Operators of uncrewed boats and small harbours have nobody on deck to keep a lookout. They need a pan-tilt sensor turret that watches all round at once, then turns a head to a contact and examines it by heat and by daylight. It only looks and sends out no signal of its own. It bolts to a deck plate or a short mast that already exists. It connects to the boat by one two-pole supply lead, one USB lead and an earth lead, all on the same side. Spray, salt and jets of water reach it from every direction, and the crew may knock it or lean on it. The boat moves all the time, so the head must follow without play. Visits are rare and take place on the quay, with hand tools.

| Need | Target or limit |
|---|---|
| Yearly volume | 100 |
| Deck interface | Eight M3 threads, evenly spaced on a 156 mm circle |
| Footprint, without mating plugs | Within a 190 mm circle |
| Height in any pose | 265 mm at most |
| Mass | 4.2 kg at most |
| Constant watch | Full circle, from the horizon to 40° up, no gap |
| Head's travel | Pan endless; tilt -10° to +90° |
| Head's speed | 120°/s on both axes, reached in 0.2 s, in a 30 m/s wind |
| Pointing | Within 0.1° |
| Supply | 24 V DC, 18 to 30 V; 45 W on average |
| Weather | IP66, salt spray |
| Knock | 200 N, inward or downward, on either end of the head |
| Service | Sealed spaces stay dry for 3 years; weather-exposed wearing parts are changed without opening them |

The designer's answer:

## What the brief asks in numbers

120°/s is 2.1 rad/s. Reached in 0.2 s, it means 10.5 rad/s². A wind of 30 m/s presses with 0.5 × 1.2 × 30² = 540 Pa. A 200 N push down on the head's end, 75 mm from the pan axis, tips the pan joint with 15 N m. These three cases size the drives and the frame.

## Watching and examining are two jobs

| Choice | Taken | Alternative, and why it loses |
|---|---|---|
| Lookout | Eight fixed cameras in a collar, and a separate head | A scanning head needs 3 s a turn at 120°/s, and cannot hold a contact meanwhile |
| Leads across pan | Slip ring | A wound cable must unwind: 3 s of lost contact for each turn |
| Drives | Ring motors, directly on the shafts | A gear with 0.1° of backlash uses up the whole pointing limit, 1.7 m at 1 km |
| Head's support | Yoke with two cheeks | One arm with bearings 20 mm apart: 200 N on the free end, 134 mm away, loads them with 1,340 and 1,540 N. With two cheeks, the ends belong to the yoke, and a knock bypasses the tilt bearings |
| Cooling | Fan and a duct through the sealed base | Base and collar have about 0.055 m² of skin. At 10 W/m²K, 30 W heats them by 55 K before any sun |

A 75° lens, taken across the diagonal of a 4:3 picture, sees 63° by 49°. The eight cameras' windows sit in a 20° cone. Tilted so, eight at 45° overlap by 15° at the horizon. Where two views meet, they reach from about 4° below the horizon to 42° above it.

## Pan: a hollow joint under an umbrella

The 22 mm slip ring sits inside the spindle, which sets its 24 mm bore and 30 mm shaft. Two 30 × 42 × 7 angular contact bearings stand back to back, 10 mm apart between centres. Their 25° contact angle spreads the support to 10 + 36 × tan 25° = 27 mm, so 15 N m puts about 560 N on each. A spacer ground 0.01 mm short sets the preload.

The drive must overcome:

- seal drag: about 0.06 N m
- slip ring drag: less than 0.1 N m
- acceleration: 0.003 kg m² × 10.5 = 0.03 N m
- wind: 540 Pa × 150 × 63 mm × 17 mm offset = 0.09 N m

That makes less than 0.28 N m. The motor gives 0.62 rated and 1.3 peak. Rated current needs 1.2 A × 9.6 Ω plus about 1 V of back-EMF, so it is there at 18 V too.

The turntable covers the lip seal, and its rim overhangs the collar's crest with a 0.8 mm gap. Under it the deck falls outward to a gutter with four scuppers, on the sides away from fan and connectors.

## Tilt: motor in one cheek, angle sensor in the other

The daylight camera fills one end of the drum, so the motor goes into the other. It must overcome:

- seal drag: 0.018 N m
- acceleration: 0.001 kg m² × 10.5 = 0.01 N m
- unbalance: 8 N × 0.5 mm = 0.004 N m
- wind on the raised barrel: 540 Pa × 64 × 50 mm × 25 mm = 0.043 N m

Together that is 0.075 N m against 0.10 rated and 0.31 peak. A brass weight trims the balance. The motor-side bearing is bonded and locates the head; the other floats on a wave spring, so heat cannot jam the yoke. A pin in an arc slot meets rubber 1° beyond the range and metal at 2°.

At the zenith the barrel's tail dips 41 mm below the axis. A trough of 43 mm radius through the yoke makes room, and leaves a 2.5 mm web.

## Two closed rooms and one wet duct

The head is a cell of its own, with its leads potted in a trunnion and its own desiccant. Base, collar and yoke share the second room, with a breather valve and a screw-in desiccant cartridge. Air crosses the base through 36 drilled holes of 5 mm, 61 mm long, which give 0.034 m² of wall. At 19 W/m²K, the computer's 15 W raises the metal 23 K over the air.

## Leads

The slip ring has 18 ways. Its tail runs along a channel in the turntable to a plug under the yoke. From there leads climb a ramp and a slot inside each cheek. The head's three leads lie in a free coil in the hollow trunnion, so 100° of tilt only opens the coil a little. None runs outside.

## Pieces for a hundred a year

Nothing here repays a mould or a die, so the metal pieces are cut from bar, tube, plate and sheet.

| Pieces | Material | Process |
|---|---|---|
| Base shell, base plate, collar, pan housing, turntable, slip ring plate, outlet cover | Aluminium 6061-T6 | Turned, milled |
| Yoke, head housing, rear cover, heat sink, vent cover, slip ring clamp, lead clamp | Aluminium 6061-T6 | Milled |
| Carriers, domes, hood, bezels, lead guard | Aluminium 6061-T6 | Turned, milled |
| Camera carrier, optical bracket | Aluminium 5052-H32 | Laser-cut; carrier bent |
| Grille | Stainless 316 | Laser-cut |
| Spindle, trunnions, spacer | Stainless 316 | Turned, ground; shafts' flats milled |
| Nuts, trim weight | Brass C360 | Turned |
| Four boards | FR4 | Etched, reflowed |

Shafts are stainless because the seals' lips run on ground lands in salt water. Bought in are motors, encoders, bearings, seals, slip ring, fan, computer, cameras, windows and panel fittings.

## Building it, and opening it again

1. The head goes between the cheeks first. Trunnions follow from outside, then carriers, rotor, scale and nuts.
2. The spindle, with slip ring and turntable, is screwed under the yoke and lowered into the collar. Bearing, motor and encoder follow from below.
3. The duct with its boards slides into the shell. Collar and shell are joined, leads are plugged through the open foot, and the base plate closes it.
4. The fan goes in last: two screws free the vent cover, four more free grille and fan. Its lead ends in a sealed plug, so the sealed room stays shut.

## Check against the brief

| Target | Verdict |
|---|---|
| 100 a year | Met; no piece needs a mould or die |
| Deck interface | Met; eight 3.4 mm holes on 156 mm |
| Footprint 190 mm | Met; 169 mm over the lugs, and a 171 mm circle takes in the data receptacle too |
| Height 265 mm | Met; 240 mm, where the hood's corner passes the top |
| Mass 4.2 kg | To be weighed; base 2.0, yoke 0.7, head 0.8, so 3.5 kg, perhaps 3.7 |
| Constant watch | Met upright; missed when the boat rolls: beyond about 2° the top of the view falls short of 40° on one side, beyond 4° the horizon is lost on the other |
| Travel | Met; endless, and -10° to +90° |
| Speed in wind | Met by calculation; tilt uses three quarters of its rated torque |
| Pointing 0.1° | To be tested; the 17-bit encoders resolve 0.003° |
| Supply | To be tested; the loads take 1.73 A at 12 V and 1.2 A at 5 V, 27 W before converter losses and drives |
| Leads on one side | Met; supply, USB and earth share the connector pad |
| No signal sent out | Met; ten cameras, and no lamp, laser, radar or radio |
| IP66, salt | To be tested |
| Knock 200 N | Met by calculation; worst is the yoke's web, 200 N × 58 mm on 80 × 2.5 mm, 140 MPa against a yield of 276 |
| Dry for 3 years | To be tested; in the base, 1.5 g of water at an estimated 1 mg a day through the breather is four years. What passes the seals, there and into the head with its 1.5 g of molecular sieve, has to be worked out before release |
| Exposed wearing parts | Met for the fan; missed for the three lip seals, which need the pan and tilt joints taken apart |

Two misses I can't accept as they stand:

- The upward look of the collar cameras costs the horizon on the rising side of a rolling boat. The head can't cover it while it examines a contact, so these cameras need lenses with a taller view, by the boat's roll angle at top and bottom; that angle has to be found, and the wider picture is coarser and may be clipped by the bezels.
- The three lip seals are part of the sealed room's wall, so they can't be changed while it stays shut. Does the buyer accept a change in the workshop, with fresh desiccant and a leak test?

I accept these weak spots:
- Neither axis has a brake, so the head swings freely without power.
- All 18 slip ring ways are used, so the head can take no further circuit of its own.
- Hood and tail pass the yoke with only about 1 mm when the pin is on metal.

The supply limit stays open. Both drives held at rated torque add 1.2² × 9.6 + 0.64² × 12 = 19 W, which takes the total above 45 W. The average over the drives' real duty, with converter losses, is still to be worked out; if it is too high, the motors must give more torque per watt.

The model that follows still has the 75° lenses. I release it only when the taller view is in, the average power is within 45 W, both desiccants are shown to last 3 years and the buyer has accepted the change of seals in the workshop.

design.py (build123d, millimetres) builds the pieces and their assembly, and ends with product, the parts list, where each made piece names the folder of its shop programs. Its other words: bodies: what moves as one, the first standing still; joins: how the copies of a body hold; joints: a tree, each at 0 in the pose drawn; cables: drawn only; order: each copy with the way it comes from, and how far; show: about six seconds of the product at work; stands: false if it is held, hung or bolted down; mounted: what a wall, door or bench holds; in_place: wound, tied or threaded where it sits; yearly: how many are made in a year; spec: the ratings, loads, sizes and flows of such a product; drives: what moves each axis; tools: tool points with their payload. Part 1 of 4:

FILE: design.py
"""Maritime pan-tilt sensor turret: a ventilated base, a collar of eight cameras, and a direct-drive head."""

import functools
import math

from build123d import *


# Fits, seals and threads
LEAD = 0.4  # lead-in chamfer
BORE_LEAD, SPIGOT_LEAD, SHORT_LEAD = (2, 15), (1.2, 30), (0.6, 30)  # length and angle of a cone that an O-ring passes
PAN_LIP_LEAD, TILT_LIP_LEAD = (2.5, 20), (1.5, 20)  # the same for a PTFE lip, ground with its land
ANODISE = 0.025  # half of it grows outward
FIT = 0.03  # a side, round a spigot that pilots, as coated
PLAY, STEEL_PLAY = FIT + ANODISE, FIT + ANODISE / 2  # the same as cut, for an anodised and for a steel spigot in an anodised bore
THREAD_GROWTH, THREAD_PLAY = 2 * ANODISE, 0.022  # on the pitch diameter: of an anodised thread, which is cut slacker for it, and of class 6g
DOWEL, PIN = 3, 2.5  # ISO 2338
PRESS, SLIP = 0.02, 0.03  # a reamed hole under or over its dowel
RING_TIGHT, RING_FREE = 0.01, 0.03  # a bore under or over a bearing's outer ring
BOND = 0.05  # play of a sleeve that is bonded in its hole, and a stator's glue line
GROOVE = {1: (1.3, 0.78), 1.2: (1.6, 0.95), 1.5: (2, 1.15)}  # cord: groove width, gland depth
PITCH = {1.6: 0.35, 2: 0.4, 2.5: 0.45, 3: 0.5, 4: 0.7, 6: 1}
CLEARANCE = {1.6: 1.8, 2: 2.4, 2.5: 2.9, 3: 3.4}
SUNK_HEAD = 2.24  # ISO 10642 head over thread diameter
FINE = 0.75  # pitch of bezels, hood and pan nut
RELIEF = 1.3  # run-out of a fine thread
WHEEL_RELIEF = (0.9, 0.5, 0.2)  # beside a ground face: width at a tall and at a low shoulder, depth

# Base plate
PLATE_R, PLATE_T, PLATE_EDGE = 74, 5, 1
LUGS, LUG_R, LUG_CENTRE, LUG_BLEND = 8, 7.5, 77, 5
DECK_BOLT_R = 78
PLATE_FLOOR, PLATE_SPIGOT_R, PLATE_SPIGOT_TOP = 2, 68, 10
PLATE_POCKET_R, PLATE_SEAL_Z, SCREW_GLAND = 65, 6.5, 5.4
SHELL_SCREW_R = 63
PLATE_SCREW_ANGLES, PLATE_DOWEL_ANGLE = (0, 75, 105, 180, 255, 285), 90

# Base shell
BASE_R, SEAM_Z, SEAM_GAP = 70, 98, 0.2
FOOT_Z = PLATE_T + 0.4  # the wall stands clear of the flange, so that only the spigot's top seats
PAD_W, PAD_H, PAD_CORNER, PAD_FACE, PAD_Z = 70, 72, 6, 71, 55.5
PAD_SEAM, PAD_SEAM_R = (0.5, 0.4), 6  # width and depth of the line round the connector pad, and the radius of its run-outs
PAD_SPREAD, PAD_ROOT = math.degrees(math.asin((PAD_W / 2 - PAD_CORNER) / BASE_R)), math.sqrt(BASE_R ** 2 - (PAD_W / 2) ** 2)
CAVITY_R, CAVITY_FLAT, CAVITY_TOP, CAVITY_CORNER = 67.5, 57.5, 95.5, 10
LOBE_TIP, LOBE_RADII, VENT_FLAT, HUB_ROOM = 59.5, (8, 30), 51.5, (58, 89)
CARTRIDGE_Z, CARTRIDGE_SEAT, CARTRIDGE_THREAD, CARTRIDGE_FLANGE, CARTRIDGE_L = 58, 68.5, (20, 1.5), 26, 29.5  # the desiccant
SHELL_LUG_AT, LUG_T, LUG_REACH, LUG_BARREL = (0, -54.5), 0.5, 7.5, 2  # ring terminals of the earth bond
RIM_R, RIM_BORE_R, RIM_TOP, RIM_SEAL_Z = 67, 60, 102.5, 99.2
COLLAR_SCREW_ANGLES, COLLAR_DOWEL_ANGLE = (33, 147, 213, 327), 112.5

# Panel fittings: (y, z) on the connector pad
DATA_AT, DATA_W, DATA_H, DATA_T, DATA_BORE = (-17, 70), 32, 36, 7.5, 24
DATA_SCREWS = ((-10.5, 13), (10.5, -13))
SUPPLY_AT, SUPPLY_W, SUPPLY_T, SUPPLY_BORE, SUPPLY_PITCH = (13.5, 37), 30, 2, 19, 23
BUTTON_AT, BUTTON_THREAD = (16, 71), (16, 1)
BREATHER_AT, BREATHER_THREAD = (-13, 29), (12, 1.5)
EARTH_AT, EARTH_THREAD = (-28, 29), (6, 1)
DATA_TAIL, SUPPLY_TAIL, BUTTON_TAIL, FITTING_THREAD_L = 19, 16, 19, 8
PANEL_SEALS = ((DATA_AT, DATA_BORE), (SUPPLY_AT, SUPPLY_BORE), (BUTTON_AT, BUTTON_THREAD[0]))

# Vent cover, grille and air duct
VENT_R, VENT_LIP, VENT_SEAT = 30, 1, 60.6
VENT_PLAY, VENT_SUMP, VENT_SUMP_AT, VENT_DRAIN, VENT_DRAIN_AT = 0.3, (36, 12), (10, -26.4), 2.5, (21, 68.6)
TONGUE_X, TONGUE_W, TONGUE_TOP, TONGUE_ROUND = -18, 8, 67, 1.5  # of the shell, for the cover's screws
VENT_SCREW_SEAT, VENT_SCREW_AT, VENT_SCREW_BORE = -29.5, (64, 32.8), 4.8
GRILLE_R, GRILLE_T, GRILLE_OPEN_R = 31.8, 1.52, 30.4
GRILLE_HOLE = 3.8  # wide, so that its countersink leaves a land
MESH_HOLE, MESH_PITCH = (2.4, 2.5), (4.3, 5)
FAN_W, FAN_T, FAN_CORNER, FAN_PITCH, FAN_HOLE = 60, 10, 4, 50, 4.3  # a 60 x 10 fan's frame
FAN_SEAT, FAN_PLAY, FAN_SCREW_DEPTHS = 58.3, 0.2, (5.2, 5.9)
FAN_SOCKET_Z, FAN_SOCKET_THREAD, FAN_SOCKET = 77, (5, 0.5), (6.5, 13, 8, 5)  # across, high, its boot's reach, its tail
INLET_R, INLET_SEAL, PLENUM_R, PLENUM_DEPTH = 29, 2, 26, 17
SINK_Y, SINK_W, SINK_Z, SINK_END, SINK_CORNER = -58, 46, 50, 14, 1
SINK_PILOT, SINK_NOSE, SINK_NOSE_R = 7, 20, 29.8
SINK_SPIGOT_R, SINK_SPIGOT, SINK_PLAY = 21.9, 6, 0.1
AIRWAY_D, AIRWAY_PITCH, AIRWAY_RINGS = 5, 5.9, 3
SIDE_SCREW_Y, UNDER_SCREW_Y, SINK_SCREW_OFFSET = (-29, 9), (-23, 3), 19
OUTLET_SEAT, OUTLET_W, OUTLET_H, OUTLET_T, OUTLET_PITCH = 64.5, 54, 56, 4.5, 44
OUTLET_R, OUTLET_BORE_R, OUTLET_NECK_R, OUTLET_SKIN = 25, 20.5, 22, 4
OUTLET_SLOT, OUTLET_SLOT_PITCH, OUTLET_SLOTS, OUTLET_DRAIN, OUTLET_BOSS_R = 5, 7, 5, 2.5, 5
OUTLET_LENGTH = OUTLET_SEAT - SINK_END - 0.5
OUTLET_SOCKET = OUTLET_SEAT - SINK_END - SINK_SPIGOT - 1
TIE_L = OUTLET_SEAT + OUTLET_T - OUTLET_SKIN - SINK_END - SINK_SPIGOT
OUTLET_SOCKET_R, SINK_SEAL = SINK_SPIGOT_R + SINK_PLAY, 1.5 - OUTLET_LENGTH

# Collar
CONE_Z, COLLAR_TOP, CREST, LEAN = 102, 132.7, 0.8, 20
WINDOWS, WINDOW_Z = 8, 118.3
BEZEL_R, BEZEL_PROUD, GLASS_R, GLASS_T, GLASS_PROUD = 12, 1.7, 9.5, 2, 1.2
BEZEL_SEAT, BEZEL_THREAD, BEZEL_END, BEZEL_BORE_R = 2.2, 20, 6.8, 8.2
COLLAR_WALL, WINDOW_DEPTH, BEZEL_SLOT = 6, 11, (1.6, 0.8)
WELL_R, WELL_Z, DECK_Z, DECK_BORE_R = 54.5, 130, 119, 26
SEAL_BOSS_R, CROWN_Z, GUTTER_R, GUTTER_Z = 28.5, 128.3, 46, 126.8  # the deck falls from the seal's boss to a gutter
SCUPPER, SCUPPER_OFFSET, SCUPPER_END, SCUPPER_SIDES = (8, 3.2), 22, 44, (90, 180)
DECK_POCKET, DECK_POCKET_ARC = (40, 56, 5.8), 8.5  # over each camera
SLOPE = math.tan(math.radians(LEAN))
WINDOW_R = BASE_R - (WINDOW_Z - CONE_Z) * SLOPE

# Collar cameras and their carrier
LENS_SETBACK, CAMERA_L, CAMERA_W, CAMERA_H, CAMERA_PITCH = 7.5, 13, 20, 15, 14
CARRIER_T, CARRIER_BEND, CARRIER_BORE_R, EAR_W = 1.52, 1.6, 36.5, 8
STANDOFF_R, STANDOFF_L, STANDOFF_STUD = 48, 26, 6
STANDOFF_ANGLES, RING_SCREW_ANGLES = (22.5, 157.5, 202.5, 337.5), (67.5, 112.5, 247.5, 292.5)

# Pan joint, from the top down
YOKE_Z = 134.5
TABLE_R, TABLE_T, TABLE_WEB, TABLE_PILOT_R = 53.5, 4, 3, 12
LIP_R, LIP_T = 59, 1  # the turntable's edge, which carries on the collar's cone
CHANNEL_END, CHANNEL_W, CHANNEL_DEPTH = 48, 11, 1.8
TABLE_SEAL = (23.5, 44.6, 7)  # radius round the spindle, place and radius of the ends
SPINDLE_SEAL_R, SPINDLE_SCREW_R = 21.1, 18
YOKE_SCREWS = ((45, 17), (45, -17), (-45, 17), (-45, -17), (22, 31), (22, -31))
YOKE_DOWELS = ((34, 21), (-49, -10.5))
PAN_SEAL, PAN_BEARING = (45, 52, 4), (30, 42, 7)
PAN_SHOULDER, PAN_SHOULDER_R, PAN_LAND_R = 3, 19, 23.5
PAN_PRELOAD = 0.01  # the spacer is this much shorter than the shoulder: about 200 N
PAN_STATOR, PAN_STACK, PAN_GAP = (45, 68, 14), 10, 0.5
PAN_NUT_THREAD, PAN_NUT_T, PAN_NUT_R, PAN_NUT_PINS, ROTOR_FLAT = (28, FINE), 4, 18.5, (2.5, 16.2), 14.2
SPINDLE_BORE_R, SPINDLE_THROAT_R, THROAT_Z = 12, 10, 119.5
HOUSING_FLANGE_R, HOUSING_FLANGE_T, HOUSING_NECK_R, HOUSING_CUP_R, HOUSING_SCREW_R, ACCESS_D = 33.5, 3, 24.5, 36, 30, 6
CAP_T, CAP_STEP, CAP_HOLE_R, CAP_HOLE_D, CAP_HOLE_ANGLES = 3, 1, 28, 8, (60, 145, 10, 260, 300)
CAP_LUG, CAP_SCREW_H, CAP_SCREW_ANGLES = (28.5, 7, 4.5), 3, (100, 220, 340)
SLIP_R, SLIP_L, SLIP_STUB, SLIP_BUSH, SLIP_GRIP = 11, 37.5, (7.8, 7), (11.5, 1.5, 4), 3.5
CLAMP_R, CLAMP_JAW_R, CLAMP_T, CLAMP_EAR, CLAMP_SLIT, CLAMP_BLEND = 20.5, 14, 5, 4, 1.6, 2
CLAMP_PINCH_X, CLAMP_SCREW_R, CLAMP_SCREW_ANGLES = 17.5, 16.5, (60, 135)
PAN_RING, PAN_RING_HUB = (39, 52, 2), 3.9
PAN_READER, PAN_READER_R, PAN_READER_SCREWS = (10.5, 16, 2.5), 22, ((-29.5, 6), (-29.5, -6))
TABLE_Z = YOKE_Z - TABLE_T
LAND_Z = WELL_Z - PAN_SEAL[2] - 1
UPPER_Z = LAND_Z - 0.5 - PAN_BEARING[2]
LOWER_Z = UPPER_Z - PAN_SHOULDER - PAN_BEARING[2]
STATOR_Z = LOWER_Z - 1 - PAN_STATOR[2]
ROTOR_Z = STATOR_Z + (PAN_STATOR[2] - PAN_STACK) / 2 - 0.1
NUT_TOP = ROTOR_Z - PAN_RING_HUB
NUT_Z = NUT_TOP - PAN_NUT_T
CAP_TOP = NUT_TOP - PAN_RING[2] - 0.5 - PAN_READER[2]
CAP_Z = CAP_TOP - CAP_T
HOUSING_Z = CAP_TOP - CAP_STEP
SLIP_FOOT = CAP_Z - SLIP_GRIP
SLIP_TOP = SLIP_FOOT + SLIP_L

# Yoke; s is the distance from the pan axis along the tilt axis
TILT_Z = 180
AXIS_H = TILT_Z - YOKE_Z
HUB_R, FLOOR_H, BAR_HALF, BAR_CHAMFER = 43.5, 13, 24, 11
CHEEK_IN, CHEEK_OUT, TROUGH_R = 59, 66, 43
HUB_ROUND = 3
HUB_BLEND = 2.5
TROUGH_MOUTH = (36, 12)  # where the trough starts to fall away under the hood, and at what angle
BOSS_R, BOSS_OUT, CHEEK_BORE_R, HORN = 27, 64.6, 21, 14.5
CARRIER_SCREW_R, CARRIER_SCREW_ANGLES, PIN_ANGLE = 24.4, (90, 210, 330), 30
WAY, WAY_START, WAY_ANGLE, WAY_LENGTH = (9, 4), 45.7, 35, 20  # the ramp from the underside into each cheek
YOKE_POCKET_X, YOKE_POCKET, GIMBAL_PLUG = 24, (28, 17, 10), (9, 14, 5)
LUG_BAY, LUG_BAY_AT, YOKE_LUG_AT = (18, 13, 5.5), (17.5, -8.5), (23, -11.8)
CHEEK_SEAL_S, CRESCENT_R, CRESCENT_S, CRESCENT_W, CRESCENT_DROP = 59.4, 17, 61.2, 2, 18.6
MOUTH_R, MOUTH_DROP, MOUTH_LAND = 14, 9.7, 0.6  # where the slot opens into the cheek's face

# Domes
DRUM_R, DOME_H = 31.5, 16
DOME_KNUCKLE, DOME_KNUCKLE_ANGLE = 11, 52
DOME_FLOOR, DOME_FLOOR_R, DOME_VAULT, DOME_BORE_R, DOME_BORE_END, DOME_PLAY = 73.1, 7, 53, 22, 68.9, 0.15
DOME_SCREW_S, DOME_SCREW_SEAT, DOME_SCREW_BORE = 61.9, 28.9, 4.1

# Tilt joint
TILT_RANGE, PAD_TRAVEL, OVERTRAVEL = (-10, 90), 1, 2  # beyond the range the pin meets rubber, then metal
TILT_SEAL, TILT_BEARING, TILT_SPRING_T = (18, 24, 2.5), (15, 24, 5), 0.7
NOSE_R, NOSE_SHOULDER_R, NOSE_SHOULDER, SPIGOT_END = 14.5, 10.2, 0.8, 68.6
TILT_STATOR, TILT_STACK, TILT_STATOR_S, TILT_GAP = (24, 38, 12.6), 9, 56.9, 0.3
CAN_S, CAN_PLAY = 55.3, 0.5  # the motor carrier reaches into the drum's end
TRUNNION_T, TRUNNION_PILOT, TRUNNION_BORE_R, TRUNNION_FLAT = 2.5, (12, 2.5), 4.5, 7.05
TRUNNION_THREAD, TRUNNION_RELIEF, TRUNNION_RIM, RECESS_PLAY = (14, 0.5), (0.7, 0.9), 3.2, 0.4
DRIVE_S, DRIVE_SCREW_R, DRIVE_SCREW_ANGLES = 45.5, 12.5, (60, 120, 240, 300)
CABLE_S, CABLE_SCREW_R, CABLE_SCREW_ANGLES = 52, 14.5, (70, 110, 250, 290)
DRIVE_NUT_S, CABLE_NUT_S, TILT_NUT_T, TILT_NUT_R, TILT_NUT_PINS = 67.8, 66.8, 2.5, 10.5, (1.6, 8.9)
TILT_SCALE, READER_S, READER_T, READER_ANGLE, READER_ARC = (29, 0.7), 64.3, 1.3, 170, 35
READER_SCREW_R, READER_SCREW_ANGLES = 16.8, (READER_ANGLE + 25, READER_ANGLE - 25)
PORT_W, PORT_DROP, STATOR_GROOVE, STATOR_GROOVE_R = 3, 33, (6, 3.2), 20.2  # the leads' way through a carrier's rim
GALLERY_RADII, GALLERY_ANGLES = (15.2, 20), (222, 365)
CARRIER_PLUG, CARRIER_PLUG_ANGLE, READER_PLUG, READER_PLUG_ANGLE, PLUG_R = (9, 7.2, 2.8), 345, (7, 5, 2.8), 232, 17.8
POTTING_S, POTTING_L, COIL_ROOM_R, LINER_T = 52.5, 4, 5.5, 0.5
COIL_LEAD, COIL_R, COIL_STEP = 1.2, 3.9, 1.35  # three leads side by side, so far apart
GUARD_GAP, GUARD_T, GUARD_HOLE_R, GUARD_FOOT, GUARD_ARC = 0.4, 0.7, 5.2, 1, 25
CLEAT_ANGLE, CLEAT_W, CLEAT_FOOT, CLEAT_SQUEEZE, CLEAT_SCREWS = 105, 5, (2.9, 12, 1.2), 0.1, ((17.3, 4.3), (17.3, -4.3))
STOP_W, STOP_DEPTH, STOP_PIN_L, STOP_PAD, STOP_SEAT = 3, 3.7, 10, (4.2, 1.5), (4, 1.6)
DRIVE_BEARING_S = DRIVE_S + TRUNNION_T + 0.5 + TILT_SEAL[2] + NOSE_SHOULDER
CABLE_BEARING_S = CABLE_S + TRUNNION_T + 0.5 + TILT_SEAL[2] + NOSE_SHOULDER + TILT_SPRING_T
TILT_STACK_S = TILT_STATOR_S + (TILT_STATOR[2] - TILT_STACK) / 2
LINER_L = CABLE_NUT_S + TILT_NUT_T - POTTING_S - POTTING_L
GUARD_R = TILT_SCALE[0] / 2 + GUARD_GAP + GUARD_T
GUARD_TOP = CABLE_NUT_S + TILT_NUT_T + GUARD_GAP + GUARD_T
STOP_ANGLES, STOP_PAD_ANGLES = ((PIN_ANGLE - TILT_RANGE[1] - margin, PIN_ANGLE - TILT_RANGE[0] + margin) for margin in (
    OVERTRAVEL - math.degrees((STOP_W - PIN) / 2 / CARRIER_SCREW_R), PAD_TRAVEL + math.degrees((PIN + STOP_PAD[0]) / 2 / CARRIER_SCREW_R)))

# Head, about the crossing of the axes; it looks along -y
DRUM_END, FLAT_Y, FLAT_END = 58.5, 25, 54
BARREL_X, BARREL_R, TAIL_R = -17, 32, 41
BARREL_BLEND = 4.8
DAY_X, DAY_R, DAY_T, DAY_BORE_R = 39.5, 13, 2, 10.5
HOOD_START, HOOD_END, HOOD_R, HOOD_RIM, HOOD_LINE_ANGLE, HOOD_LINE = 32, 50, 33.5, 0.6, 58, (0.8, 0.12)
OPTIC_R, OPTIC_CLEAR_R, OPTIC_BACK, OPTIC_EDGE, OPTIC_SAG = 30, 29, 39, 2.8, 6.7
OPTIC_T, OPTIC_INDEX, OPTIC_FLOAT = 3, 2.2, 0.2  # its thickness, refractive index and gap to the nose
PURGE_Y, PURGE_ANGLE = 30, 66
HOOD_THREAD, OPTIC_SEAT_R, BARREL_BORE_R = 61, 30.1, 28
SPLIT_Y, ROOM_FLOOR, ROOM_HALF, ROOM_FAR, ROOM_NEAR, ROOM_CORNER = 19, 20.5, 21, -39, (40, 50, 5), 6
COVER_SCREWS, COVER_SEAT = ((48.5, 19.3), (48.5, -19.3), (-49, 19.3), (-49, -19.3)), 1.8
COVER_DOWELS, COVER_POCKET, COVER_SEAL_OFFSET = ((-48, 12.5), (-48, -12.5)), 2.2, 1.9
WEIGHT_R, WEIGHT_T, WEIGHT_POCKET_R, WEIGHT_SEAT = 15.5, 10, 20, 32.5
BENCH_Y, BENCH_T, BENCH_PLAY, BENCH_WINDOW = 8, 3.04, 0.2, (17, 20, 28)
BENCH_SCREWS, LEDGE_R = ((31, 18), (31, -18), (-35, 16), (-35, -16)), 3.5
THERMAL_W, THERMAL_PITCH, THERMAL_L, DAY_PITCH, DAY_L = 26, 19, 43, 12, 28
HEAD_DESICCANT, HEAD_DESICCANT_X = (14, 24, 6), 36
HOOD_LIP, NOSE_END = OPTIC_BACK + OPTIC_EDGE + GROOVE[1][1], OPTIC_BACK - OPTIC_FLOAT

# Boards: sizes, screws and sockets (x, y, turn) in each board's own plane
BOARD_T, SPACER_L, HEAD_SPACER_L = 1.6, 4, 4
POWER_BOARD, SERVO_BOARD, HEAD_BOARD, HUB_BOARD = (70, 50), (64, 70), (38, 40), (41, 57)
HEAD_BOARD_X, HEAD_BOARD_SCREWS = -14, ((-14, 0), (0, 15.5), (0, -15.5))
POWER_SUPPLIES, SERVO_SUPPLIES = {"J1": (-10, -19, 0), "J2": (-30, -6, 90)}, {"J1": (26, -13, 90)}
POWER_SOCKETS = {"J3": (30, 16, 90)}
POWER_SIGNALS = {"J4": (-30, 8, 90), "J5": (18, -20, 0), "J6": (28, -20, 0)}
SERVO_SOCKETS = {"J2": (20, 29, 0), "J3": (-20, 29, 0)}
SERVO_SIGNALS = {"J5": (5, -30, 0), "J6": (-7, -30, 0), "J7": (-27, -30, 0), "J8": (-27, -11, 90)}
HEAD_SIGNALS = {"J2": (14.8, -4.8, 90), "J3": (14.8, 4.8, 90), "J4": (14.8, 14.4, 90)}
SERVO_BUTTON, HEAD_SUPPLY = {"J4": (27, -30, 0)}, {"J1": (14.8, -14.4, 90)}
HUB_SOCKET_R, HUB_UNDER_ANGLES = 49.5, (0, 169, 191)
INLET_PLUG, POWER_PLUG, SIGNAL_PLUG, SIDE_PLUG = (12.4, 5.75, 9.8), (9.9, 5.75, 9.8), (6, 3.6, 5.9), (6, 6.5, 3.2)
BUTTON_PLUG, HEAD_SUPPLY_PLUG = (4, *SIGNAL_PLUG[1:]), (7, *SIDE_PLUG[1:])  # 2 and 5 ways, so that neither lead swaps with a 4-way one
COMPUTER, COMPUTER_STACK, COMPUTER_PORT = (68, 48), 11.5, 6
COMPUTER_PORTS = {"supply": (-27, 8), "data": (-29, -18), "hub 1": (-20, -18), "servo": (0, -18), "head": (10, -18), "hub 2": (20, -18)}

UP = (Align.CENTER, Align.CENTER, Align.MIN)
DOWN = (Align.CENTER, Align.CENTER, Align.MAX)


def polar(radius, angles):
    return [(radius * math.cos(math.radians(a)), radius * math.sin(math.radians(a))) for a in angles]


def around(count, start=0):
    return [start + 360 / count * k for k in range(count)]


def square(pitch):
    return [(x * pitch / 2, y * pitch / 2) for x in (1, -1) for y in (1, -1)]


def rise(length, angle):
    """How far a lead-in's cone stands off its cylinder at the mouth."""
    return length * math.tan(math.radians(angle))


def level(z, facing=1):
    """The plane at height z, with its normal up or down, and x."""
    return lambda points: [Plane((x, y, z), x_dir=(1, 0, 0), z_dir=(0, 0, facing)) for x, y in points]


def section(points, datum=0):
    """A half section to revolve about Z. A point is (radius, height), with a chamfer or, if negative, a round."""
    with BuildSketch(Plane.XZ) as half:
        Polygon(*[(r, z - datum) for r, z, *_ in points], align=None)
        for r, z, *edge in points:
            if edge:
                corner = half.vertices().sort_by_distance((r, z - datum, 0))[0]
                chamfer(corner, edge[0]) if edge[0] > 0 else fillet(corner, -edge[0])
    return half.sketch


def gland(bore_r, z, cord):
    """The points of an O-ring groove that starts at z, in a spigot for that bore."""
    width, depth = GROOVE[cord]
    return [(bore_r - PLAY, z), (bore_r - depth, z), (bore_r - depth, z + width), (bore_r - PLAY, z + width)]


def bore(d, depth):
    Cylinder(d / 2, depth, align=DOWN, mode=Mode.SUBTRACT)


def tap_drill_depth(d, depth):
    return depth + 2.5 * PITCH[d]


def tapped(d, depth):
    """A blind thread, with the drilled run-out under it."""
    bore(d, depth)
    bore(d - PITCH[d], tap_drill_depth(d, depth))


def reamed(d, depth):
    """A blind dowel hole, with the drilled run-out under it."""
    bore(d, depth)
    bore(round(d, 1) - 0.2, depth + 0.6)


def countersunk(d, depth):
    bore(CLEARANCE[d], depth)
    Cone(0, SUNK_HEAD * d / 2, SUNK_HEAD * d / 2, align=DOWN, mode=Mode.SUBTRACT)


def corners(sketch, test):
    return [v for v in sketch.vertices() if test(v.X, v.Y)]


# Planes that several pieces share
def window_plane(angle, depth=0):
    """On the axis of a collar window, so far under the cone's surface."""
    out = Vector(1, 0, SLOPE).normalized()
    at = Vector(WINDOW_R, 0, WINDOW_Z) - out * depth
    return Plane(at.rotate(Axis.Z, angle), x_dir=Vector(0, 1, 0).rotate(Axis.Z, angle), z_dir=out.rotate(Axis.Z, angle))


def cheek_plane(side, s, z=0):
    """Square to the tilt axis and facing outward; side 1 is the encoder cheek, -1 the motor cheek."""
    return Plane((side * s, 0, z), x_dir=(0, side, 0), z_dir=(side, 0, 0))


def on(plane, points):
    return [plane * Pos(x, y) for x, y in points]


def facing_back(y, points):
    return [Plane((x, y, z), x_dir=(1, 0, 0), z_dir=(0, 1, 0)).location for x, z in points]


def facing_front(y, points):
    return [Plane((x, y, z), x_dir=(1, 0, 0), z_dir=(0, -1, 0)).location for x, z in points]


def shifted(points, by):
    return [(x + by[0], y + by[1]) for x, y in points]


PANEL = Plane.YZ.offset(PAD_FACE)
VENT = Plane((0, 0, PAD_Z), x_dir=(1, 0, 0), z_dir=(0, -1, 0))
CARTRIDGE = Plane((-CARTRIDGE_SEAT, 0, CARTRIDGE_Z), x_dir=(0, -1, 0), z_dir=(-1, 0, 0))
PANEL_SCREWS = shifted(DATA_SCREWS, DATA_AT) + shifted(square(SUPPLY_PITCH), SUPPLY_AT)
SIDE_SCREWS = [(y, z * SINK_SCREW_OFFSET) for y in SIDE_SCREW_Y for z in (1, -1)]
UNDER_SCREWS = [(x * SINK_SCREW_OFFSET, y) for y in UNDER_SCREW_Y for x in (1, -1)]


# Base
def cavity_outline(radius, front=CAVITY_FLAT):
    """Round, with a flat behind each end of the duct and a lobe for a screw on each side; the wide one takes the desiccant's thread"""
    with BuildSketch() as outline:
        Circle(radius)
        with Locations((0, -front)):
            Rectangle(3 * radius, front + CAVITY_FLAT, align=(Align.CENTER, Align.MIN), mode=Mode.INTERSECT)
        for side, lobe in zip((1, -1), LOBE_RADII):
            with Locations((side * (LOBE_TIP + lobe), 0)):
                Circle(lobe, mode=Mode.SUBTRACT)
        fillet(corners(outline, lambda x, y: abs(y) > 1), CAVITY_CORNER)
    return outline.sketch


def make_base_plate():
    with BuildPart() as plate:
        with BuildSketch() as outline:
            Circle(PLATE_R)
            with PolarLocations(LUG_CENTRE, LUGS):
                Circle(LUG_R)
            fillet(corners(outline, lambda x, y: abs(math.hypot(x, y) - PLATE_R) < 0.01), LUG_BLEND)
        extrude(amount=PLATE_T)
        fillet(plate.edges().group_by(Axis.Z)[-1], PLATE_EDGE)
        spigot = PLATE_SPIGOT_R - PLAY
        revolve(section([(0, PLATE_T), (spigot, PLATE_T), *gland(PLATE_SPIGOT_R, PLATE_SEAL_Z, 1.5),
                         (spigot, PLATE_SPIGOT_TOP, LEAD), (0, PLATE_SPIGOT_TOP)]), Axis.Z)
        extrude(Pos(0, 0, PLATE_FLOOR) * cavity_outline(PLATE_POCKET_R), PLATE_SPIGOT_TOP, mode=Mode.SUBTRACT)
        with Locations(*level(PLATE_T)(polar(DECK_BOLT_R, around(LUGS)))):
            bore(CLEARANCE[3], PLATE_T)
        with Locations(*level(0, -1)(polar(SHELL_SCREW_R, PLATE_SCREW_ANGLES))):
            countersunk(3, PLATE_SPIGOT_TOP)
        with Locations(*level(PLATE_SPIGOT_TOP)(polar(SHELL_SCREW_R, PLATE_SCREW_ANGLES))):  # an O-ring round each screw
            bore(SCREW_GLAND, GROOVE[1][1])
        with Locations(*level(PLATE_SPIGOT_TOP)(polar(SHELL_SCREW_R, [PLATE_DOWEL_ANGLE]))):
            reamed(DOWEL - PRESS, 5)
    return plate.part


def pad_seams():
    """The fine line round the connector pad: in the wall along its top and bottom, and in its flanks. It fades at the corners"""
    width, depth = PAD_SEAM
    with BuildPart() as seams:
        with BuildSketch(Plane.XY.offset(PAD_Z + PAD_H / 2), Plane.XY.offset(PAD_Z - PAD_H / 2 - width)):
            with BuildLine(mode=Mode.PRIVATE) as arc:
                CenterArc((0, 0), BASE_R - depth + PAD_SEAM_R, -PAD_SPREAD, 2 * PAD_SPREAD)
            SlotArc(arc.edge(), 2 * PAD_SEAM_R)
        extrude(amount=width)
        with BuildSketch(Plane.YZ.offset(PAD_ROOT)):
            with Locations(*[(side * (PAD_W / 2 - depth + PAD_SEAM_R), PAD_Z) for side in (1, -1)]):
                SlotCenterToCenter(PAD_H - 2 * PAD_CORNER, 2 * PAD_SEAM_R, rotation=90)
        extrude(amount=width)
    return seams.part


def vent_outline(gap):
    """The back of the vent cover or, with a gap, its seat; the shell's tongues bear on the side of the screws"""
    with BuildSketch() as outline:
        RectangleRounded(PAD_W + 2 * gap, PAD_H + 2 * gap, PAD_CORNER + gap)
        with Locations(*[(TONGUE_X, hand * PAD_H / 2) for hand in (1, -1)]):
            Rectangle(TONGUE_W + SEAM_GAP - gap, PAD_H - FAN_W + 4, align=(Align.MIN, Align.CENTER), mode=Mode.SUBTRACT)
        fillet(corners(outline, lambda x, y: abs(y) > PAD_H / 2 - 1 and abs(x) < FAN_PITCH / 2), TONGUE_ROUND)
    return outline.sketch


def vent_screw_planes(x):
    """On the cover's two screws, which go in from its far flank."""
    return [Plane((x, -VENT_SCREW_AT[0], PAD_Z + hand * VENT_SCREW_AT[1]), z_dir=(-1, 0, 0)) for hand in (1, -1)]


def make_base_shell():
    """Drawn from the deck, like the plate under it."""
    with BuildPart() as shell:
        revolve(section([(PLATE_SPIGOT_R, FOOT_Z, 0.6), (BASE_R, FOOT_Z), (BASE_R, SEAM_Z, 0.2), (RIM_R - PLAY, SEAM_Z),
                         *gland(RIM_R, RIM_SEAL_Z, 1.5), (RIM_R - PLAY, RIM_TOP, LEAD), (RIM_BORE_R, RIM_TOP, LEAD),
                         (RIM_BORE_R, CAVITY_TOP - 0.5), (HUB_ROOM[0], CAVITY_TOP - 0.5), HUB_ROOM, (VENT_FLAT - 1, HUB_ROOM[1]),
                         (VENT_FLAT - 1, PLATE_SPIGOT_TOP), (PLATE_SPIGOT_R, PLATE_SPIGOT_TOP)]), Axis.Z)
        with BuildSketch(PANEL):
            with Locations((0, PAD_Z)):
                RectangleRounded(PAD_W, PAD_H, PAD_CORNER)
        extrude(amount=CAVITY_FLAT - PAD_FACE)
        chamfer(shell.edges().group_by(Axis.X)[-1], LEAD)
        add(pad_seams(), mode=Mode.SUBTRACT)
        extrude(cavity_outline(CAVITY_R, VENT_FLAT), CAVITY_TOP, mode=Mode.SUBTRACT)
        # The vent cover's seat
        with BuildSketch(VENT.offset(TONGUE_TOP)):
            RectangleRounded(PAD_W + 2 * SEAM_GAP, PAD_H + 2 * SEAM_GAP, PAD_CORNER + SEAM_GAP)
        extrude(amount=PAD_FACE - TONGUE_TOP, mode=Mode.SUBTRACT)
        extrude(VENT.offset(VENT_SEAT) * vent_outline(SEAM_GAP), TONGUE_TOP - VENT_SEAT, dir=VENT.z_dir, mode=Mode.SUBTRACT)
        with Locations(*vent_screw_planes(TONGUE_X)):
            bore(2.5, TONGUE_W)
        # The fan's recess and its blind screw holes, outside the seal; the inlet, led in from inside
        with BuildSketch(VENT.offset(FAN_SEAT)):
            RectangleRounded(FAN_W + 2 * FAN_PLAY, FAN_W + 2 * FAN_PLAY, FAN_CORNER + FAN_PLAY)
        extrude(amount=PAD_FACE - FAN_SEAT, mode=Mode.SUBTRACT)
        with Locations(*on(VENT.offset(FAN_SEAT), square(FAN_PITCH))):
            bore(2.5, FAN_SCREW_DEPTHS[0])
            bore(2.5 - PITCH[2.5], FAN_SCREW_DEPTHS[1])
        with Locations(VENT.offset(VENT_FLAT)):
            Cylinder(INLET_R, FAN_SEAT - VENT_FLAT, align=UP, mode=Mode.SUBTRACT)
            Cone(INLET_R + rise(*BORE_LEAD), INLET_R, BORE_LEAD[0], align=UP, mode=Mode.SUBTRACT)
        # The desiccant cartridge's seat
        with Locations(CARTRIDGE):
            Cylinder(CARTRIDGE_FLANGE / 2 + 0.5, BASE_R - CARTRIDGE_SEAT + 1, align=UP, mode=Mode.SUBTRACT)
            bore(CARTRIDGE_THREAD[0], CARTRIDGE_SEAT - CAVITY_FLAT)
            bore(CARTRIDGE_THREAD[0] + 2 * GROOVE[1][0], GROOVE[1][1])
        # Outlet seat, led in from outside
        with Locations(*facing_back(OUTLET_SEAT, [(0, SINK_Z)])):
            Box(PAD_W, OUTLET_H + 0.4, BASE_R, align=UP, mode=Mode.SUBTRACT)
            bore(2 * OUTLET_R, BASE_R - CAVITY_FLAT)
            Cone(OUTLET_R, OUTLET_R + rise(*BORE_LEAD), BORE_LEAD[0], align=DOWN, mode=Mode.SUBTRACT)
            with Locations(*square(OUTLET_PITCH)):
                tapped(2.5, 4.3)
        # Connector pad
        for at, d in (*PANEL_SEALS, (BREATHER_AT, BREATHER_THREAD[0]), (EARTH_AT, EARTH_THREAD[0])):
            with Locations(*on(PANEL, [at])):
                bore(d, PAD_FACE - CAVITY_FLAT + 2)
        for at, d in PANEL_SEALS:  # an O-ring under each flange
            with Locations(*on(PANEL, [at])):
                bore(d + 2 * GROOVE[1][0], GROOVE[1][1])
        with Locations(*on(PANEL, PANEL_SCREWS)):
            tapped(2.5, 4.7)
        # The earth leads' screw, and the screws and dowels of plate and collar
        with Locations(*level(PLATE_SPIGOT_TOP, -1)([SHELL_LUG_AT])):
            tapped(2.5, 5.2)
        with Locations(*level(PLATE_SPIGOT_TOP, -1)(polar(SHELL_SCREW_R, PLATE_SCREW_ANGLES))):
            tapped(3, 7)
        with Locations(*level(PLATE_SPIGOT_TOP, -1)(polar(SHELL_SCREW_R, [PLATE_DOWEL_ANGLE]))):
            bore(DOWEL + 0.1, 4)
        with Locations(*level(RIM_TOP)(polar(SHELL_SCREW_R, COLLAR_SCREW_ANGLES))):
            bore(CLEARANCE[3], RIM_TOP - CAVITY_TOP)
        with Locations(*level(RIM_TOP)(polar(SHELL_SCREW_R, [COLLAR_DOWEL_ANGLE]))):
            reamed(DOWEL - PRESS, 5)
    return shell.part


def grille_outline(play=0):
    """The fan's frame, and the rim that lies behind the cover's lip"""
    with BuildSketch() as outline:
        RectangleRounded(FAN_W + 2 * play, FAN_W + 2 * play, FAN_CORNER + play)
        Circle(GRILLE_R + play)
    return outline.sketch


def make_grille():
    """Lies on the fan, and is held by the same four screws."""
    columns, rows = (2 * int(VENT_R / pitch + 0.5) + 1 for pitch in MESH_PITCH)
    holes = [p for p in GridLocations(*MESH_PITCH, columns, rows) if p.position.length < GRILLE_OPEN_R]
    with BuildPart() as grille:
        extrude(grille_outline(), GRILLE_T, dir=(0, 0, 1))
        with BuildSketch():
            with Locations(*holes):
                Rectangle(*MESH_HOLE)
            Circle(GRILLE_OPEN_R, mode=Mode.INTERSECT)
        extrude(amount=GRILLE_T, mode=Mode.SUBTRACT)
        with Locations(*level(GRILLE_T)(square(FAN_PITCH))):
            countersunk(2.5, GRILLE_T)
            bore(GRILLE_HOLE, GRILLE_T)
    return grille.part


def in_vent_cover(plane):
    return VENT.offset(VENT_SEAT).location.inverse() * plane.location


def vent_drain_plane():
    return in_vent_cover(Plane((VENT_DRAIN_AT[0], -VENT_DRAIN_AT[1], PAD_Z - PAD_H / 2), z_dir=(0, 0, -1)))


def make_vent_cover():
    """The vent's pad. Two screws free it, and then grille and fan, without opening a seal. Origin on its back."""
    thickness, notch = PAD_FACE - VENT_SEAT, TONGUE_TOP + SEAM_GAP - VENT_SEAT
    with BuildPart() as cover:
        extrude(vent_outline(0), notch, dir=(0, 0, 1))
        with BuildSketch(Plane.XY.offset(notch)):
            RectangleRounded(PAD_W, PAD_H, PAD_CORNER)
        extrude(amount=thickness - notch)
        chamfer(cover.edges().group_by(Axis.Z)[-1], LEAD)
        Hole(VENT_R)
        # Room for fan and grille, a sump with its drain, and the screws
        with BuildSketch():
            add(grille_outline(VENT_PLAY))
            with Locations(VENT_SUMP_AT):
                RectangleRounded(*VENT_SUMP, FAN_CORNER + VENT_PLAY)
        extrude(amount=thickness - VENT_LIP, mode=Mode.SUBTRACT)
        with Locations(vent_drain_plane()):
            bore(VENT_DRAIN, (PAD_H - FAN_W) / 2)
        with Locations(*map(in_vent_cover, vent_screw_planes(VENT_SCREW_SEAT))):
            bore(CLEARANCE[2.5], TONGUE_X - VENT_SCREW_SEAT)
            Cylinder(VENT_SCREW_BORE / 2, PAD_CORNER + 1, align=UP, mode=Mode.SUBTRACT)
    return cover.part


def airways():
    """A honeycomb round the tie's thread."""
    n = AIRWAY_RINGS
    return [(AIRWAY_PITCH * (i + j / 2), AIRWAY_PITCH * j * math.sin(math.radians(60)))
            for j in range(-n, n + 1) for i in range(-n, n + 1) if abs(i + j) <= n and (i or j)]


def make_heat_sink():
    """A drilled tunnel that carries the computer and two boards; its nose seals in the shell, behind the fan.
    Origin on the tunnel's axis, at the nose's end"""
    length, pilot = SINK_END - SINK_Y, INLET_R - PLAY
    nose, back = Plane((0, 0, PAD_Z - SINK_Z), x_dir=(1, 0, 0), z_dir=(0, 1, 0)), Plane(origin=(0, length, 0), x_dir=(1, 0, 0), z_dir=(0, 1, 0))
    with BuildPart() as sink:
        revolve(nose * section([(PLENUM_R, 0, 1), (pilot, 0, LEAD), *gland(INLET_R, INLET_SEAL, 1.5), (pilot, SINK_PILOT),
                                (SINK_NOSE_R, SINK_PILOT), (SINK_NOSE_R, SINK_NOSE), (0, SINK_NOSE), (0, PLENUM_DEPTH),
                                (PLENUM_R, PLENUM_DEPTH)]), Axis(nose.origin, nose.z_dir))
        with BuildSketch(back):
            RectangleRounded(SINK_W, SINK_W, SINK_CORNER)
        extrude(amount=SINK_NOSE - length)
        revolve(back * section([(0, 0), (SINK_SPIGOT_R, 0), (SINK_SPIGOT_R, SINK_SPIGOT - SPIGOT_LEAD[0]),
                                (SINK_SPIGOT_R - rise(*SPIGOT_LEAD), SINK_SPIGOT), (0, SINK_SPIGOT)]), Axis.Y)
        with Locations(*facing_front(0, airways())):
            bore(AIRWAY_D, length + SINK_SPIGOT)
        with Locations(*facing_front(PLENUM_DEPTH, [(0, FAN_SOCKET_Z - SINK_Z)])):
            bore(FAN_SOCKET_THREAD[0], SINK_NOSE - PLENUM_DEPTH)
        with Locations(*facing_back(length + SINK_SPIGOT, [(0, 0)])):
            tapped(3, STANDOFF_STUD + 1.5)
        with Locations(*sink_screw_planes()):
            tapped(2.5, 5.2)
    return sink.part


def sink_screw_planes():
    sides = [Plane((side * SINK_W / 2, y - SINK_Y, z), z_dir=(side, 0, 0)) for side in (1, -1) for y, z in SIDE_SCREWS]
    return sides + level(-SINK_W / 2, -1)(shifted(UNDER_SCREWS, (0, -SINK_Y)))


def outlet_slots():
    """x, y and length between centres; the middle slot leaves a boss for the tie."""
    reach, inner = OUTLET_BORE_R - 3, OUTLET_BOSS_R + OUTLET_SLOT / 2
    rows = [OUTLET_SLOT_PITCH * (k - OUTLET_SLOTS // 2) for k in range(OUTLET_SLOTS)]
    return ([(0, y, 2 * math.sqrt(reach ** 2 - y ** 2)) for y in rows if y]
            + [(side * (reach + inner) / 2, 0, reach - inner) for side in (1, -1)])


def make_outlet_cover():
    """A slotted plate whose sleeve seals in the shell and round the heat sink, which a tie holds to it"""
    sleeve, land, socket, (width, depth) = OUTLET_R - PLAY, CAVITY_FLAT - OUTLET_SEAT, OUTLET_SOCKET_R, GROOVE[1.5]
    with BuildPart() as cover:
        with BuildSketch():
            RectangleRounded(OUTLET_W, OUTLET_H, 4)
        extrude(amount=OUTLET_T)
        revolve(section([(0, 0), (0, -OUTLET_SOCKET), (socket, -OUTLET_SOCKET), (socket, SINK_SEAL + width),
                         (SINK_SPIGOT_R + depth, SINK_SEAL + width), (SINK_SPIGOT_R + depth, SINK_SEAL), (socket, SINK_SEAL),
                         (socket, -OUTLET_LENGTH, LEAD), (OUTLET_R - 0.5, -OUTLET_LENGTH, LEAD), (OUTLET_R - 0.5, 2 - OUTLET_SOCKET),
                         (OUTLET_NECK_R, 2 - OUTLET_SOCKET), (OUTLET_NECK_R, land), (sleeve, land, 0.2),
                         *gland(OUTLET_R, land + 2, 1.5), (sleeve, 0)]), Axis.Z)
        with Locations((0, 0, OUTLET_T - OUTLET_SKIN)):
            bore(2 * OUTLET_BORE_R, OUTLET_LENGTH + OUTLET_T)
        with BuildSketch(Plane.XY.offset(OUTLET_T)):
            for x, y, length in outlet_slots():
                with Locations((x, y)):
                    SlotCenterToCenter(length, OUTLET_SLOT)
            with GridLocations(0, 2 * OUTLET_BORE_R - OUTLET_DRAIN - 0.2, 1, 2):  # a drain, whichever way up the cover is fitted
                Circle(OUTLET_DRAIN / 2)
        extrude(amount=-OUTLET_SKIN, mode=Mode.SUBTRACT)
        with Locations(*level(OUTLET_T)(square(OUTLET_PITCH))):
            countersunk(2.5, OUTLET_T)
        with Locations((0, 0, OUTLET_T)):
            countersunk(3, OUTLET_SKIN)
    return cover.part


# Collar
def make_collar():
    """Origin on the shoulder that sits on the shell. The pan seal stands on a boss, above a deck that drains outward."""
    inner = lambda z: BASE_R - COLLAR_WALL * math.hypot(1, SLOPE) - (z - CONE_Z) * SLOPE
    knee = CONE_Z + (inner(CONE_Z) - RIM_BORE_R) / SLOPE
    drop, crest = Pos(0, 0, -RIM_TOP), BASE_R - (COLLAR_TOP - CONE_Z) * SLOPE
    with BuildPart() as collar:
        revolve(section([(RIM_R, SEAM_Z + SEAM_GAP, 0.6), (BASE_R, SEAM_Z + SEAM_GAP, 0.2), (BASE_R, CONE_Z),
                         (crest, COLLAR_TOP), (crest - CREST, COLLAR_TOP), (WELL_R, WELL_Z), (WELL_R, GUTTER_Z),
                         (GUTTER_R, GUTTER_Z), (SEAL_BOSS_R, CROWN_Z), (SEAL_BOSS_R, WELL_Z),
                         (DECK_BORE_R, WELL_Z, LEAD), (DECK_BORE_R, DECK_Z, LEAD), (inner(DECK_Z), DECK_Z), (RIM_BORE_R, knee),
                         (RIM_BORE_R, RIM_TOP, LEAD), (RIM_R, RIM_TOP)], RIM_TOP), Axis.Z)
        with Locations(*[drop * window_plane(a).location for a in around(WINDOWS)]):
            bore(2 * BEZEL_R + 0.2, BEZEL_SEAT)
            bore(BEZEL_THREAD + 2 * GROOVE[1][0], BEZEL_SEAT + GROOVE[1][1])
            bore(BEZEL_THREAD, WINDOW_DEPTH - 1.5)
            bore(BEZEL_THREAD - FINE, WINDOW_DEPTH)
        # Under the deck: a pocket over each camera, and the screws of pan housing and camera carrier
        with BuildSketch(Plane.XY.offset(DECK_Z - RIM_TOP)):
            middle, width = (DECK_POCKET[0] + DECK_POCKET[1]) / 2, DECK_POCKET[1] - DECK_POCKET[0]
            for angle in around(WINDOWS):
                with BuildLine(mode=Mode.PRIVATE) as arc:
                    CenterArc((0, 0), middle, angle - DECK_POCKET_ARC, 2 * DECK_POCKET_ARC)
                SlotArc(arc.edge(), width)
        extrude(amount=DECK_POCKET[2], mode=Mode.SUBTRACT)
        under = level(DECK_Z - RIM_TOP, -1)
        with Locations(*under(polar(HOUSING_SCREW_R, around(6)) + polar(STANDOFF_R, STANDOFF_ANGLES + RING_SCREW_ANGLES))):
            bore(3, 5.75)
            bore(3 - PITCH[3], 6.5)
        with Locations(*under(polar(HOUSING_SCREW_R, [90]))):
            bore(PIN + 0.1, 4)
        with Locations(*level(0, -1)(polar(SHELL_SCREW_R, COLLAR_SCREW_ANGLES))):
            tapped(3, 5.8)
        with Locations(*level(0, -1)(polar(SHELL_SCREW_R, [COLLAR_DOWEL_ANGLE]))):
            bore(DOWEL + 0.1, 4)
        with BuildSketch(*[Plane.YZ.rotated((0, 0, side)).offset(SCUPPER_END) for side in SCUPPER_SIDES]):  # level with the gutter
            with Locations(*[(hand * SCUPPER_OFFSET, GUTTER_Z + SCUPPER[1] / 2 - RIM_TOP) for hand in (1, -1)]):
                SlotOverall(*SCUPPER)
        extrude(amount=BASE_R - SCUPPER_END, mode=Mode.SUBTRACT)
    return collar.part


def make_bezel():
    """Origin on the cone's surface."""
    thread, ledge = BEZEL_THREAD / 2, GLASS_PROUD - GLASS_T
    with BuildPart() as bezel:
        revolve(section([(GLASS_R + 0.05, BEZEL_PROUD, 0.3), (BEZEL_R, BEZEL_PROUD, -1.2), (BEZEL_R, -BEZEL_SEAT, 0.2),
                         (thread - 0.5, -BEZEL_SEAT), (thread - 0.5, -BEZEL_SEAT - RELIEF), (thread, -BEZEL_SEAT - RELIEF),
                         (thread, -BEZEL_END, 0.5), (BEZEL_BORE_R, -BEZEL_END), (BEZEL_BORE_R, ledge),
                         (GLASS_R + 0.05, ledge)]), Axis.Z)
        with Locations((0, 0, -BEZEL_END)):  # for a blade that tightens it from inside
            Box(2 * BEZEL_R, *BEZEL_SLOT, align=UP, mode=Mode.SUBTRACT)
    return bezel.part

def carrier_tab():
    """Where a tab's bend starts."""
    seat = window_plane(0, LENS_SETBACK + CAMERA_L).origin
    bend = (CARRIER_BEND + CARRIER_T) * math.tan(math.radians(90 - LEAN) / 2)
    rise = DECK_Z - seat.Z
    return seat.X - rise * SLOPE - bend, rise * math.hypot(1, SLOPE) - bend + CAMERA_H / 2


def carrier_ring():
    with BuildSketch() as ring:
        RegularPolygon(carrier_tab()[0], WINDOWS, major_radius=False, rotation=180 / WINDOWS)
        with PolarLocations(STANDOFF_R - 6, WINDOWS, 180 / WINDOWS):
            SlotCenterToCenter(12, EAR_W)
        Circle(CARRIER_BORE_R, mode=Mode.SUBTRACT)
        with PolarLocations(STANDOFF_R, WINDOWS, 180 / WINDOWS):
            Circle(3.2 / 2, mode=Mode.SUBTRACT)
    return ring.sketch


def make_camera_carrier():
    """A sheet ring under the deck, with a tab bent down for each camera; it drops past the pan drive for service"""
    start, flat = carrier_tab()
    with BuildPart() as carrier:
        extrude(carrier_ring(), -CARRIER_T, dir=(0, 0, 1))
        with BuildSketch(*[Plane.XZ.rotated((0, 0, a)) for a in around(WINDOWS)]):
            with BuildLine():
                bend = JernArc((start, -CARRIER_T / 2), (1, 0), CARRIER_BEND + CARRIER_T / 2, LEAN - 90)
                PolarLine(bend @ 1, flat, direction=bend % 1)
            trace(line_width=CARRIER_T)
        extrude(amount=CAMERA_W / 2, both=True)
        for angle in around(WINDOWS):
            with Locations(Pos(0, 0, -DECK_Z) * window_plane(angle, LENS_SETBACK + CAMERA_L).location):
                with GridLocations(CAMERA_PITCH, 0, 2, 1):
                    bore(CLEARANCE[2], CARRIER_T)
    return carrier.part


# Pan joint
def cap_screw_planes(z):
    """On the outside of the pan housing's cup."""
    return [Plane((x, y, z), z_dir=(x, y, 0)) for x, y in polar(HOUSING_CUP_R, CAP_SCREW_ANGLES)]


def make_pan_housing():
    """Both bearings' seats and the stator's; origin on its lower rim"""
    seat, top, flange = (PAN_BEARING[1] - RING_TIGHT) / 2, WELL_Z - PAN_SEAL[2], DECK_Z - HOUSING_FLANGE_T
    stator, stack, pilot = PAN_STATOR[1] / 2 + BOND, STATOR_Z + (PAN_STATOR[2] + PAN_STACK) / 2, DECK_BORE_R - PLAY
    with BuildPart() as housing:
        revolve(section([(stator, HOUSING_Z, LEAD), (HOUSING_CUP_R, HOUSING_Z), (HOUSING_CUP_R, LOWER_Z + 3, LEAD),
                         (HOUSING_NECK_R, LOWER_Z + 3), (HOUSING_NECK_R, flange), (HOUSING_FLANGE_R, flange),
                         (HOUSING_FLANGE_R, DECK_Z, LEAD), (pilot, DECK_Z), (pilot, top, LEAD), (PAN_LAND_R, top),
                         (PAN_LAND_R, LAND_Z - 0.5), (seat, LAND_Z - 0.5, LEAD), (seat, UPPER_Z), (PAN_SHOULDER_R, UPPER_Z),
                         (PAN_SHOULDER_R, UPPER_Z - PAN_SHOULDER), (seat, UPPER_Z - PAN_SHOULDER), (seat, LOWER_Z, LEAD),
                         (stator - 0.7, LOWER_Z), (stator - 0.7, stack), (stator, stack)], HOUSING_Z), Axis.Z)
        screws = polar(HOUSING_SCREW_R, around(6))
        with Locations(*level(DECK_Z - HOUSING_Z)(screws)):
            bore(CLEARANCE[3], HOUSING_FLANGE_T)
        with Locations(*level(DECK_Z - HOUSING_Z)(polar(HOUSING_SCREW_R, [90]))):
            bore(PIN - PRESS, HOUSING_FLANGE_T)
        with Locations(*level(LOWER_Z - HOUSING_Z, -1)(screws)):
            bore(ACCESS_D, 3)
        with Locations(*cap_screw_planes(CAP_SCREW_H)):
            countersunk(2, 3)
    return housing.part


def make_spindle():
    """Hollow, with the seal's ground land on its flange; origin on the turntable's face"""
    shaft, land, thread = PAN_BEARING[0] / 2, PAN_SEAL[0] / 2, PAN_NUT_THREAD[0] / 2
    pilot, top, shoulder, (run_out, _, undercut) = TABLE_PILOT_R - STEEL_PLAY, YOKE_Z - CHANNEL_DEPTH, LAND_Z - 0.5, WHEEL_RELIEF
    with BuildPart() as spindle:
        revolve(section([(SPINDLE_BORE_R, NUT_Z, LEAD), (thread, NUT_Z, 0.5), (thread, NUT_TOP + 1 - RELIEF),
                         (thread - 0.55, NUT_TOP + 1 - RELIEF), (thread - 0.55, NUT_TOP + 1), (shaft, NUT_TOP + 1, LEAD),
                         (shaft, shoulder - run_out), (shaft - undercut, shoulder - run_out), (shaft - undercut, shoulder),
                         (shaft + 1.5, shoulder), (shaft + 1.5, LAND_Z), (land - rise(*PAN_LIP_LEAD), LAND_Z), (land, LAND_Z + PAN_LIP_LEAD[0]),
                         (land, TABLE_Z, 0.2), (pilot, TABLE_Z), (pilot, top, LEAD), (SPINDLE_THROAT_R, top, 0.8),
                         (SPINDLE_THROAT_R, THROAT_Z, LEAD), (SPINDLE_BORE_R, THROAT_Z)], TABLE_Z), Axis.Z)
        with Locations((ROTOR_FLAT + 2, 0, LOWER_Z - 1 - TABLE_Z)):  # drives the rotor and clocks the encoder ring
            Box(4, shaft, LOWER_Z - NUT_Z, align=DOWN, mode=Mode.SUBTRACT)
        with Locations(*polar(SPINDLE_SCREW_R, around(6, 30))):
            bore(2.5, TABLE_Z - LAND_Z)
    return spindle.part


def make_bearing_spacer():
    """Between the inner rings of the back-to-back pair. Ground under its own housing's measured shoulder, it limits their preload"""
    r, length = PAN_BEARING[0] / 2, PAN_SHOULDER - PAN_PRELOAD
    with BuildPart() as spacer:
        revolve(section([(r + 0.05, 0, 0.2), (r + 1.7, 0), (r + 1.7, length), (r + 0.05, length, 0.2)]), Axis.Z)
    return spacer.part


def ring_nut(thread, radius, length, pins):
    """Presses with its face at z = 0, and has two holes for a pin spanner"""
    with BuildPart() as nut:
        revolve(section([(thread / 2, 0), (radius, 0, 0.3), (radius, length), (thread / 2, length)]), Axis.Z)
        with Locations(*level(length)(polar(pins[1], (0, 180)))):
            bore(pins[0], length)
    return nut.part


def make_pan_nut():
    return ring_nut(PAN_NUT_THREAD[0], PAN_NUT_R, PAN_NUT_T, PAN_NUT_PINS)


def make_slip_ring_plate():
    """Closes the pan housing, and carries the read head and the slip ring's clamp. Origin on its underside"""
    pilot, rim, (inner, width, height) = PAN_STATOR[1] / 2 + BOND - PLAY, CAP_T - CAP_STEP, CAP_LUG
    with BuildPart() as plate:
        revolve(section([(SLIP_R + 0.1, 0, LEAD), (HOUSING_CUP_R, 0, LEAD), (HOUSING_CUP_R, rim), (pilot, rim), (pilot, CAP_T),
                         (SLIP_R + 0.1, CAP_T, LEAD)]), Axis.Z)
        with BuildSketch(Plane.XY.offset(CAP_T)):
            with Locations(*[Rot(0, 0, angle) * Pos(pilot, 0) for angle in CAP_SCREW_ANGLES]):
                Rectangle(pilot, width)
            Circle(pilot, mode=Mode.INTERSECT)
            Circle(inner, mode=Mode.SUBTRACT)
        extrude(amount=height)
        for d, places in ((CAP_HOLE_D, polar(CAP_HOLE_R, CAP_HOLE_ANGLES)), (2, PAN_READER_SCREWS),
                          (2.5, polar(CLAMP_SCREW_R, CLAMP_SCREW_ANGLES))):
            with Locations(*places):
                Hole(d / 2)
        with Locations(*cap_screw_planes(rim + CAP_SCREW_H)):
            bore(2, HOUSING_CUP_R - inner + 1)
    return plate.part


def pinch_plane():
    """Under the head of the screw that draws the slip ring's clamp shut."""
    return Plane((CLAMP_PINCH_X, -CLAMP_EAR, -CLAMP_T / 2), z_dir=(0, -1, 0))


def make_slip_ring_clamp():
    """A slit collar, whose thick half is screwed under the plate; its jaw presses all round the case. Origin on its top"""
    with BuildPart() as clamp:
        with BuildSketch() as outline:
            Circle(CLAMP_R)
            with Locations((0, -CLAMP_EAR)):
                Rectangle(3 * CLAMP_R, CLAMP_R, align=(Align.CENTER, Align.MAX), mode=Mode.SUBTRACT)
            Circle(CLAMP_JAW_R)
            fillet(corners(outline, lambda x, y: y < 0 and abs(x) < CLAMP_JAW_R), CLAMP_BLEND)
        extrude(amount=-CLAMP_T)
        revolve(section([(0, 0), (SLIP_R + LEAD, 0), (SLIP_R, -LEAD), (SLIP_R, -CLAMP_T), (0, -CLAMP_T)]), Axis.Z, mode=Mode.SUBTRACT)
        Box(CLAMP_R, CLAMP_SLIT, CLAMP_T, align=(Align.MIN, Align.CENTER, Align.MAX), mode=Mode.SUBTRACT)
        with Locations(pinch_plane()):
            bore(CLEARANCE[2.5], CLAMP_EAR)
            bore(2.5, 2 * CLAMP_EAR + 3)
            bore(2.5 - PITCH[2.5], CLAMP_R)
        with Locations(*level(-CLAMP_T, -1)(polar(CLAMP_SCREW_R, CLAMP_SCREW_ANGLES))):
            countersunk(2.5, CLAMP_T)
    return clamp.part


def lobed_line(middle, reach, end, angles):
    """A circle, drawn out at each angle to a smaller one whose centre lies so far off."""
    turn = math.degrees(math.acos((middle - end) / reach))
    with BuildLine() as line:
        for angle, following in zip(angles, [*angles[1:], angles[0] + 360]):
            tip = shifted(polar(end, (angle - turn, angle, angle + turn)), *polar(reach, [angle]))
            ThreePointArc(*tip)
            ThreePointArc(*polar(middle, (angle + turn, (angle + following) / 2, following - turn)))
            for ends in zip(tip[::2], polar(middle, (angle - turn, angle + turn))):
                Line(*ends)
    return line.wire()


def table_seal_line():
    """The middle of the seal round the spindle's screws and the cable channel."""
    return lobed_line(*TABLE_SEAL, (0, 180))


def seal_groove(line):
    """The plan of a face seal's groove along a closed line."""
    with BuildSketch() as groove:
        add(Face(line.offset_2d(GROOVE[1.2][0] / 2)))
        add(Face(line.offset_2d(-GROOVE[1.2][0] / 2)), mode=Mode.SUBTRACT)
    return groove.sketch
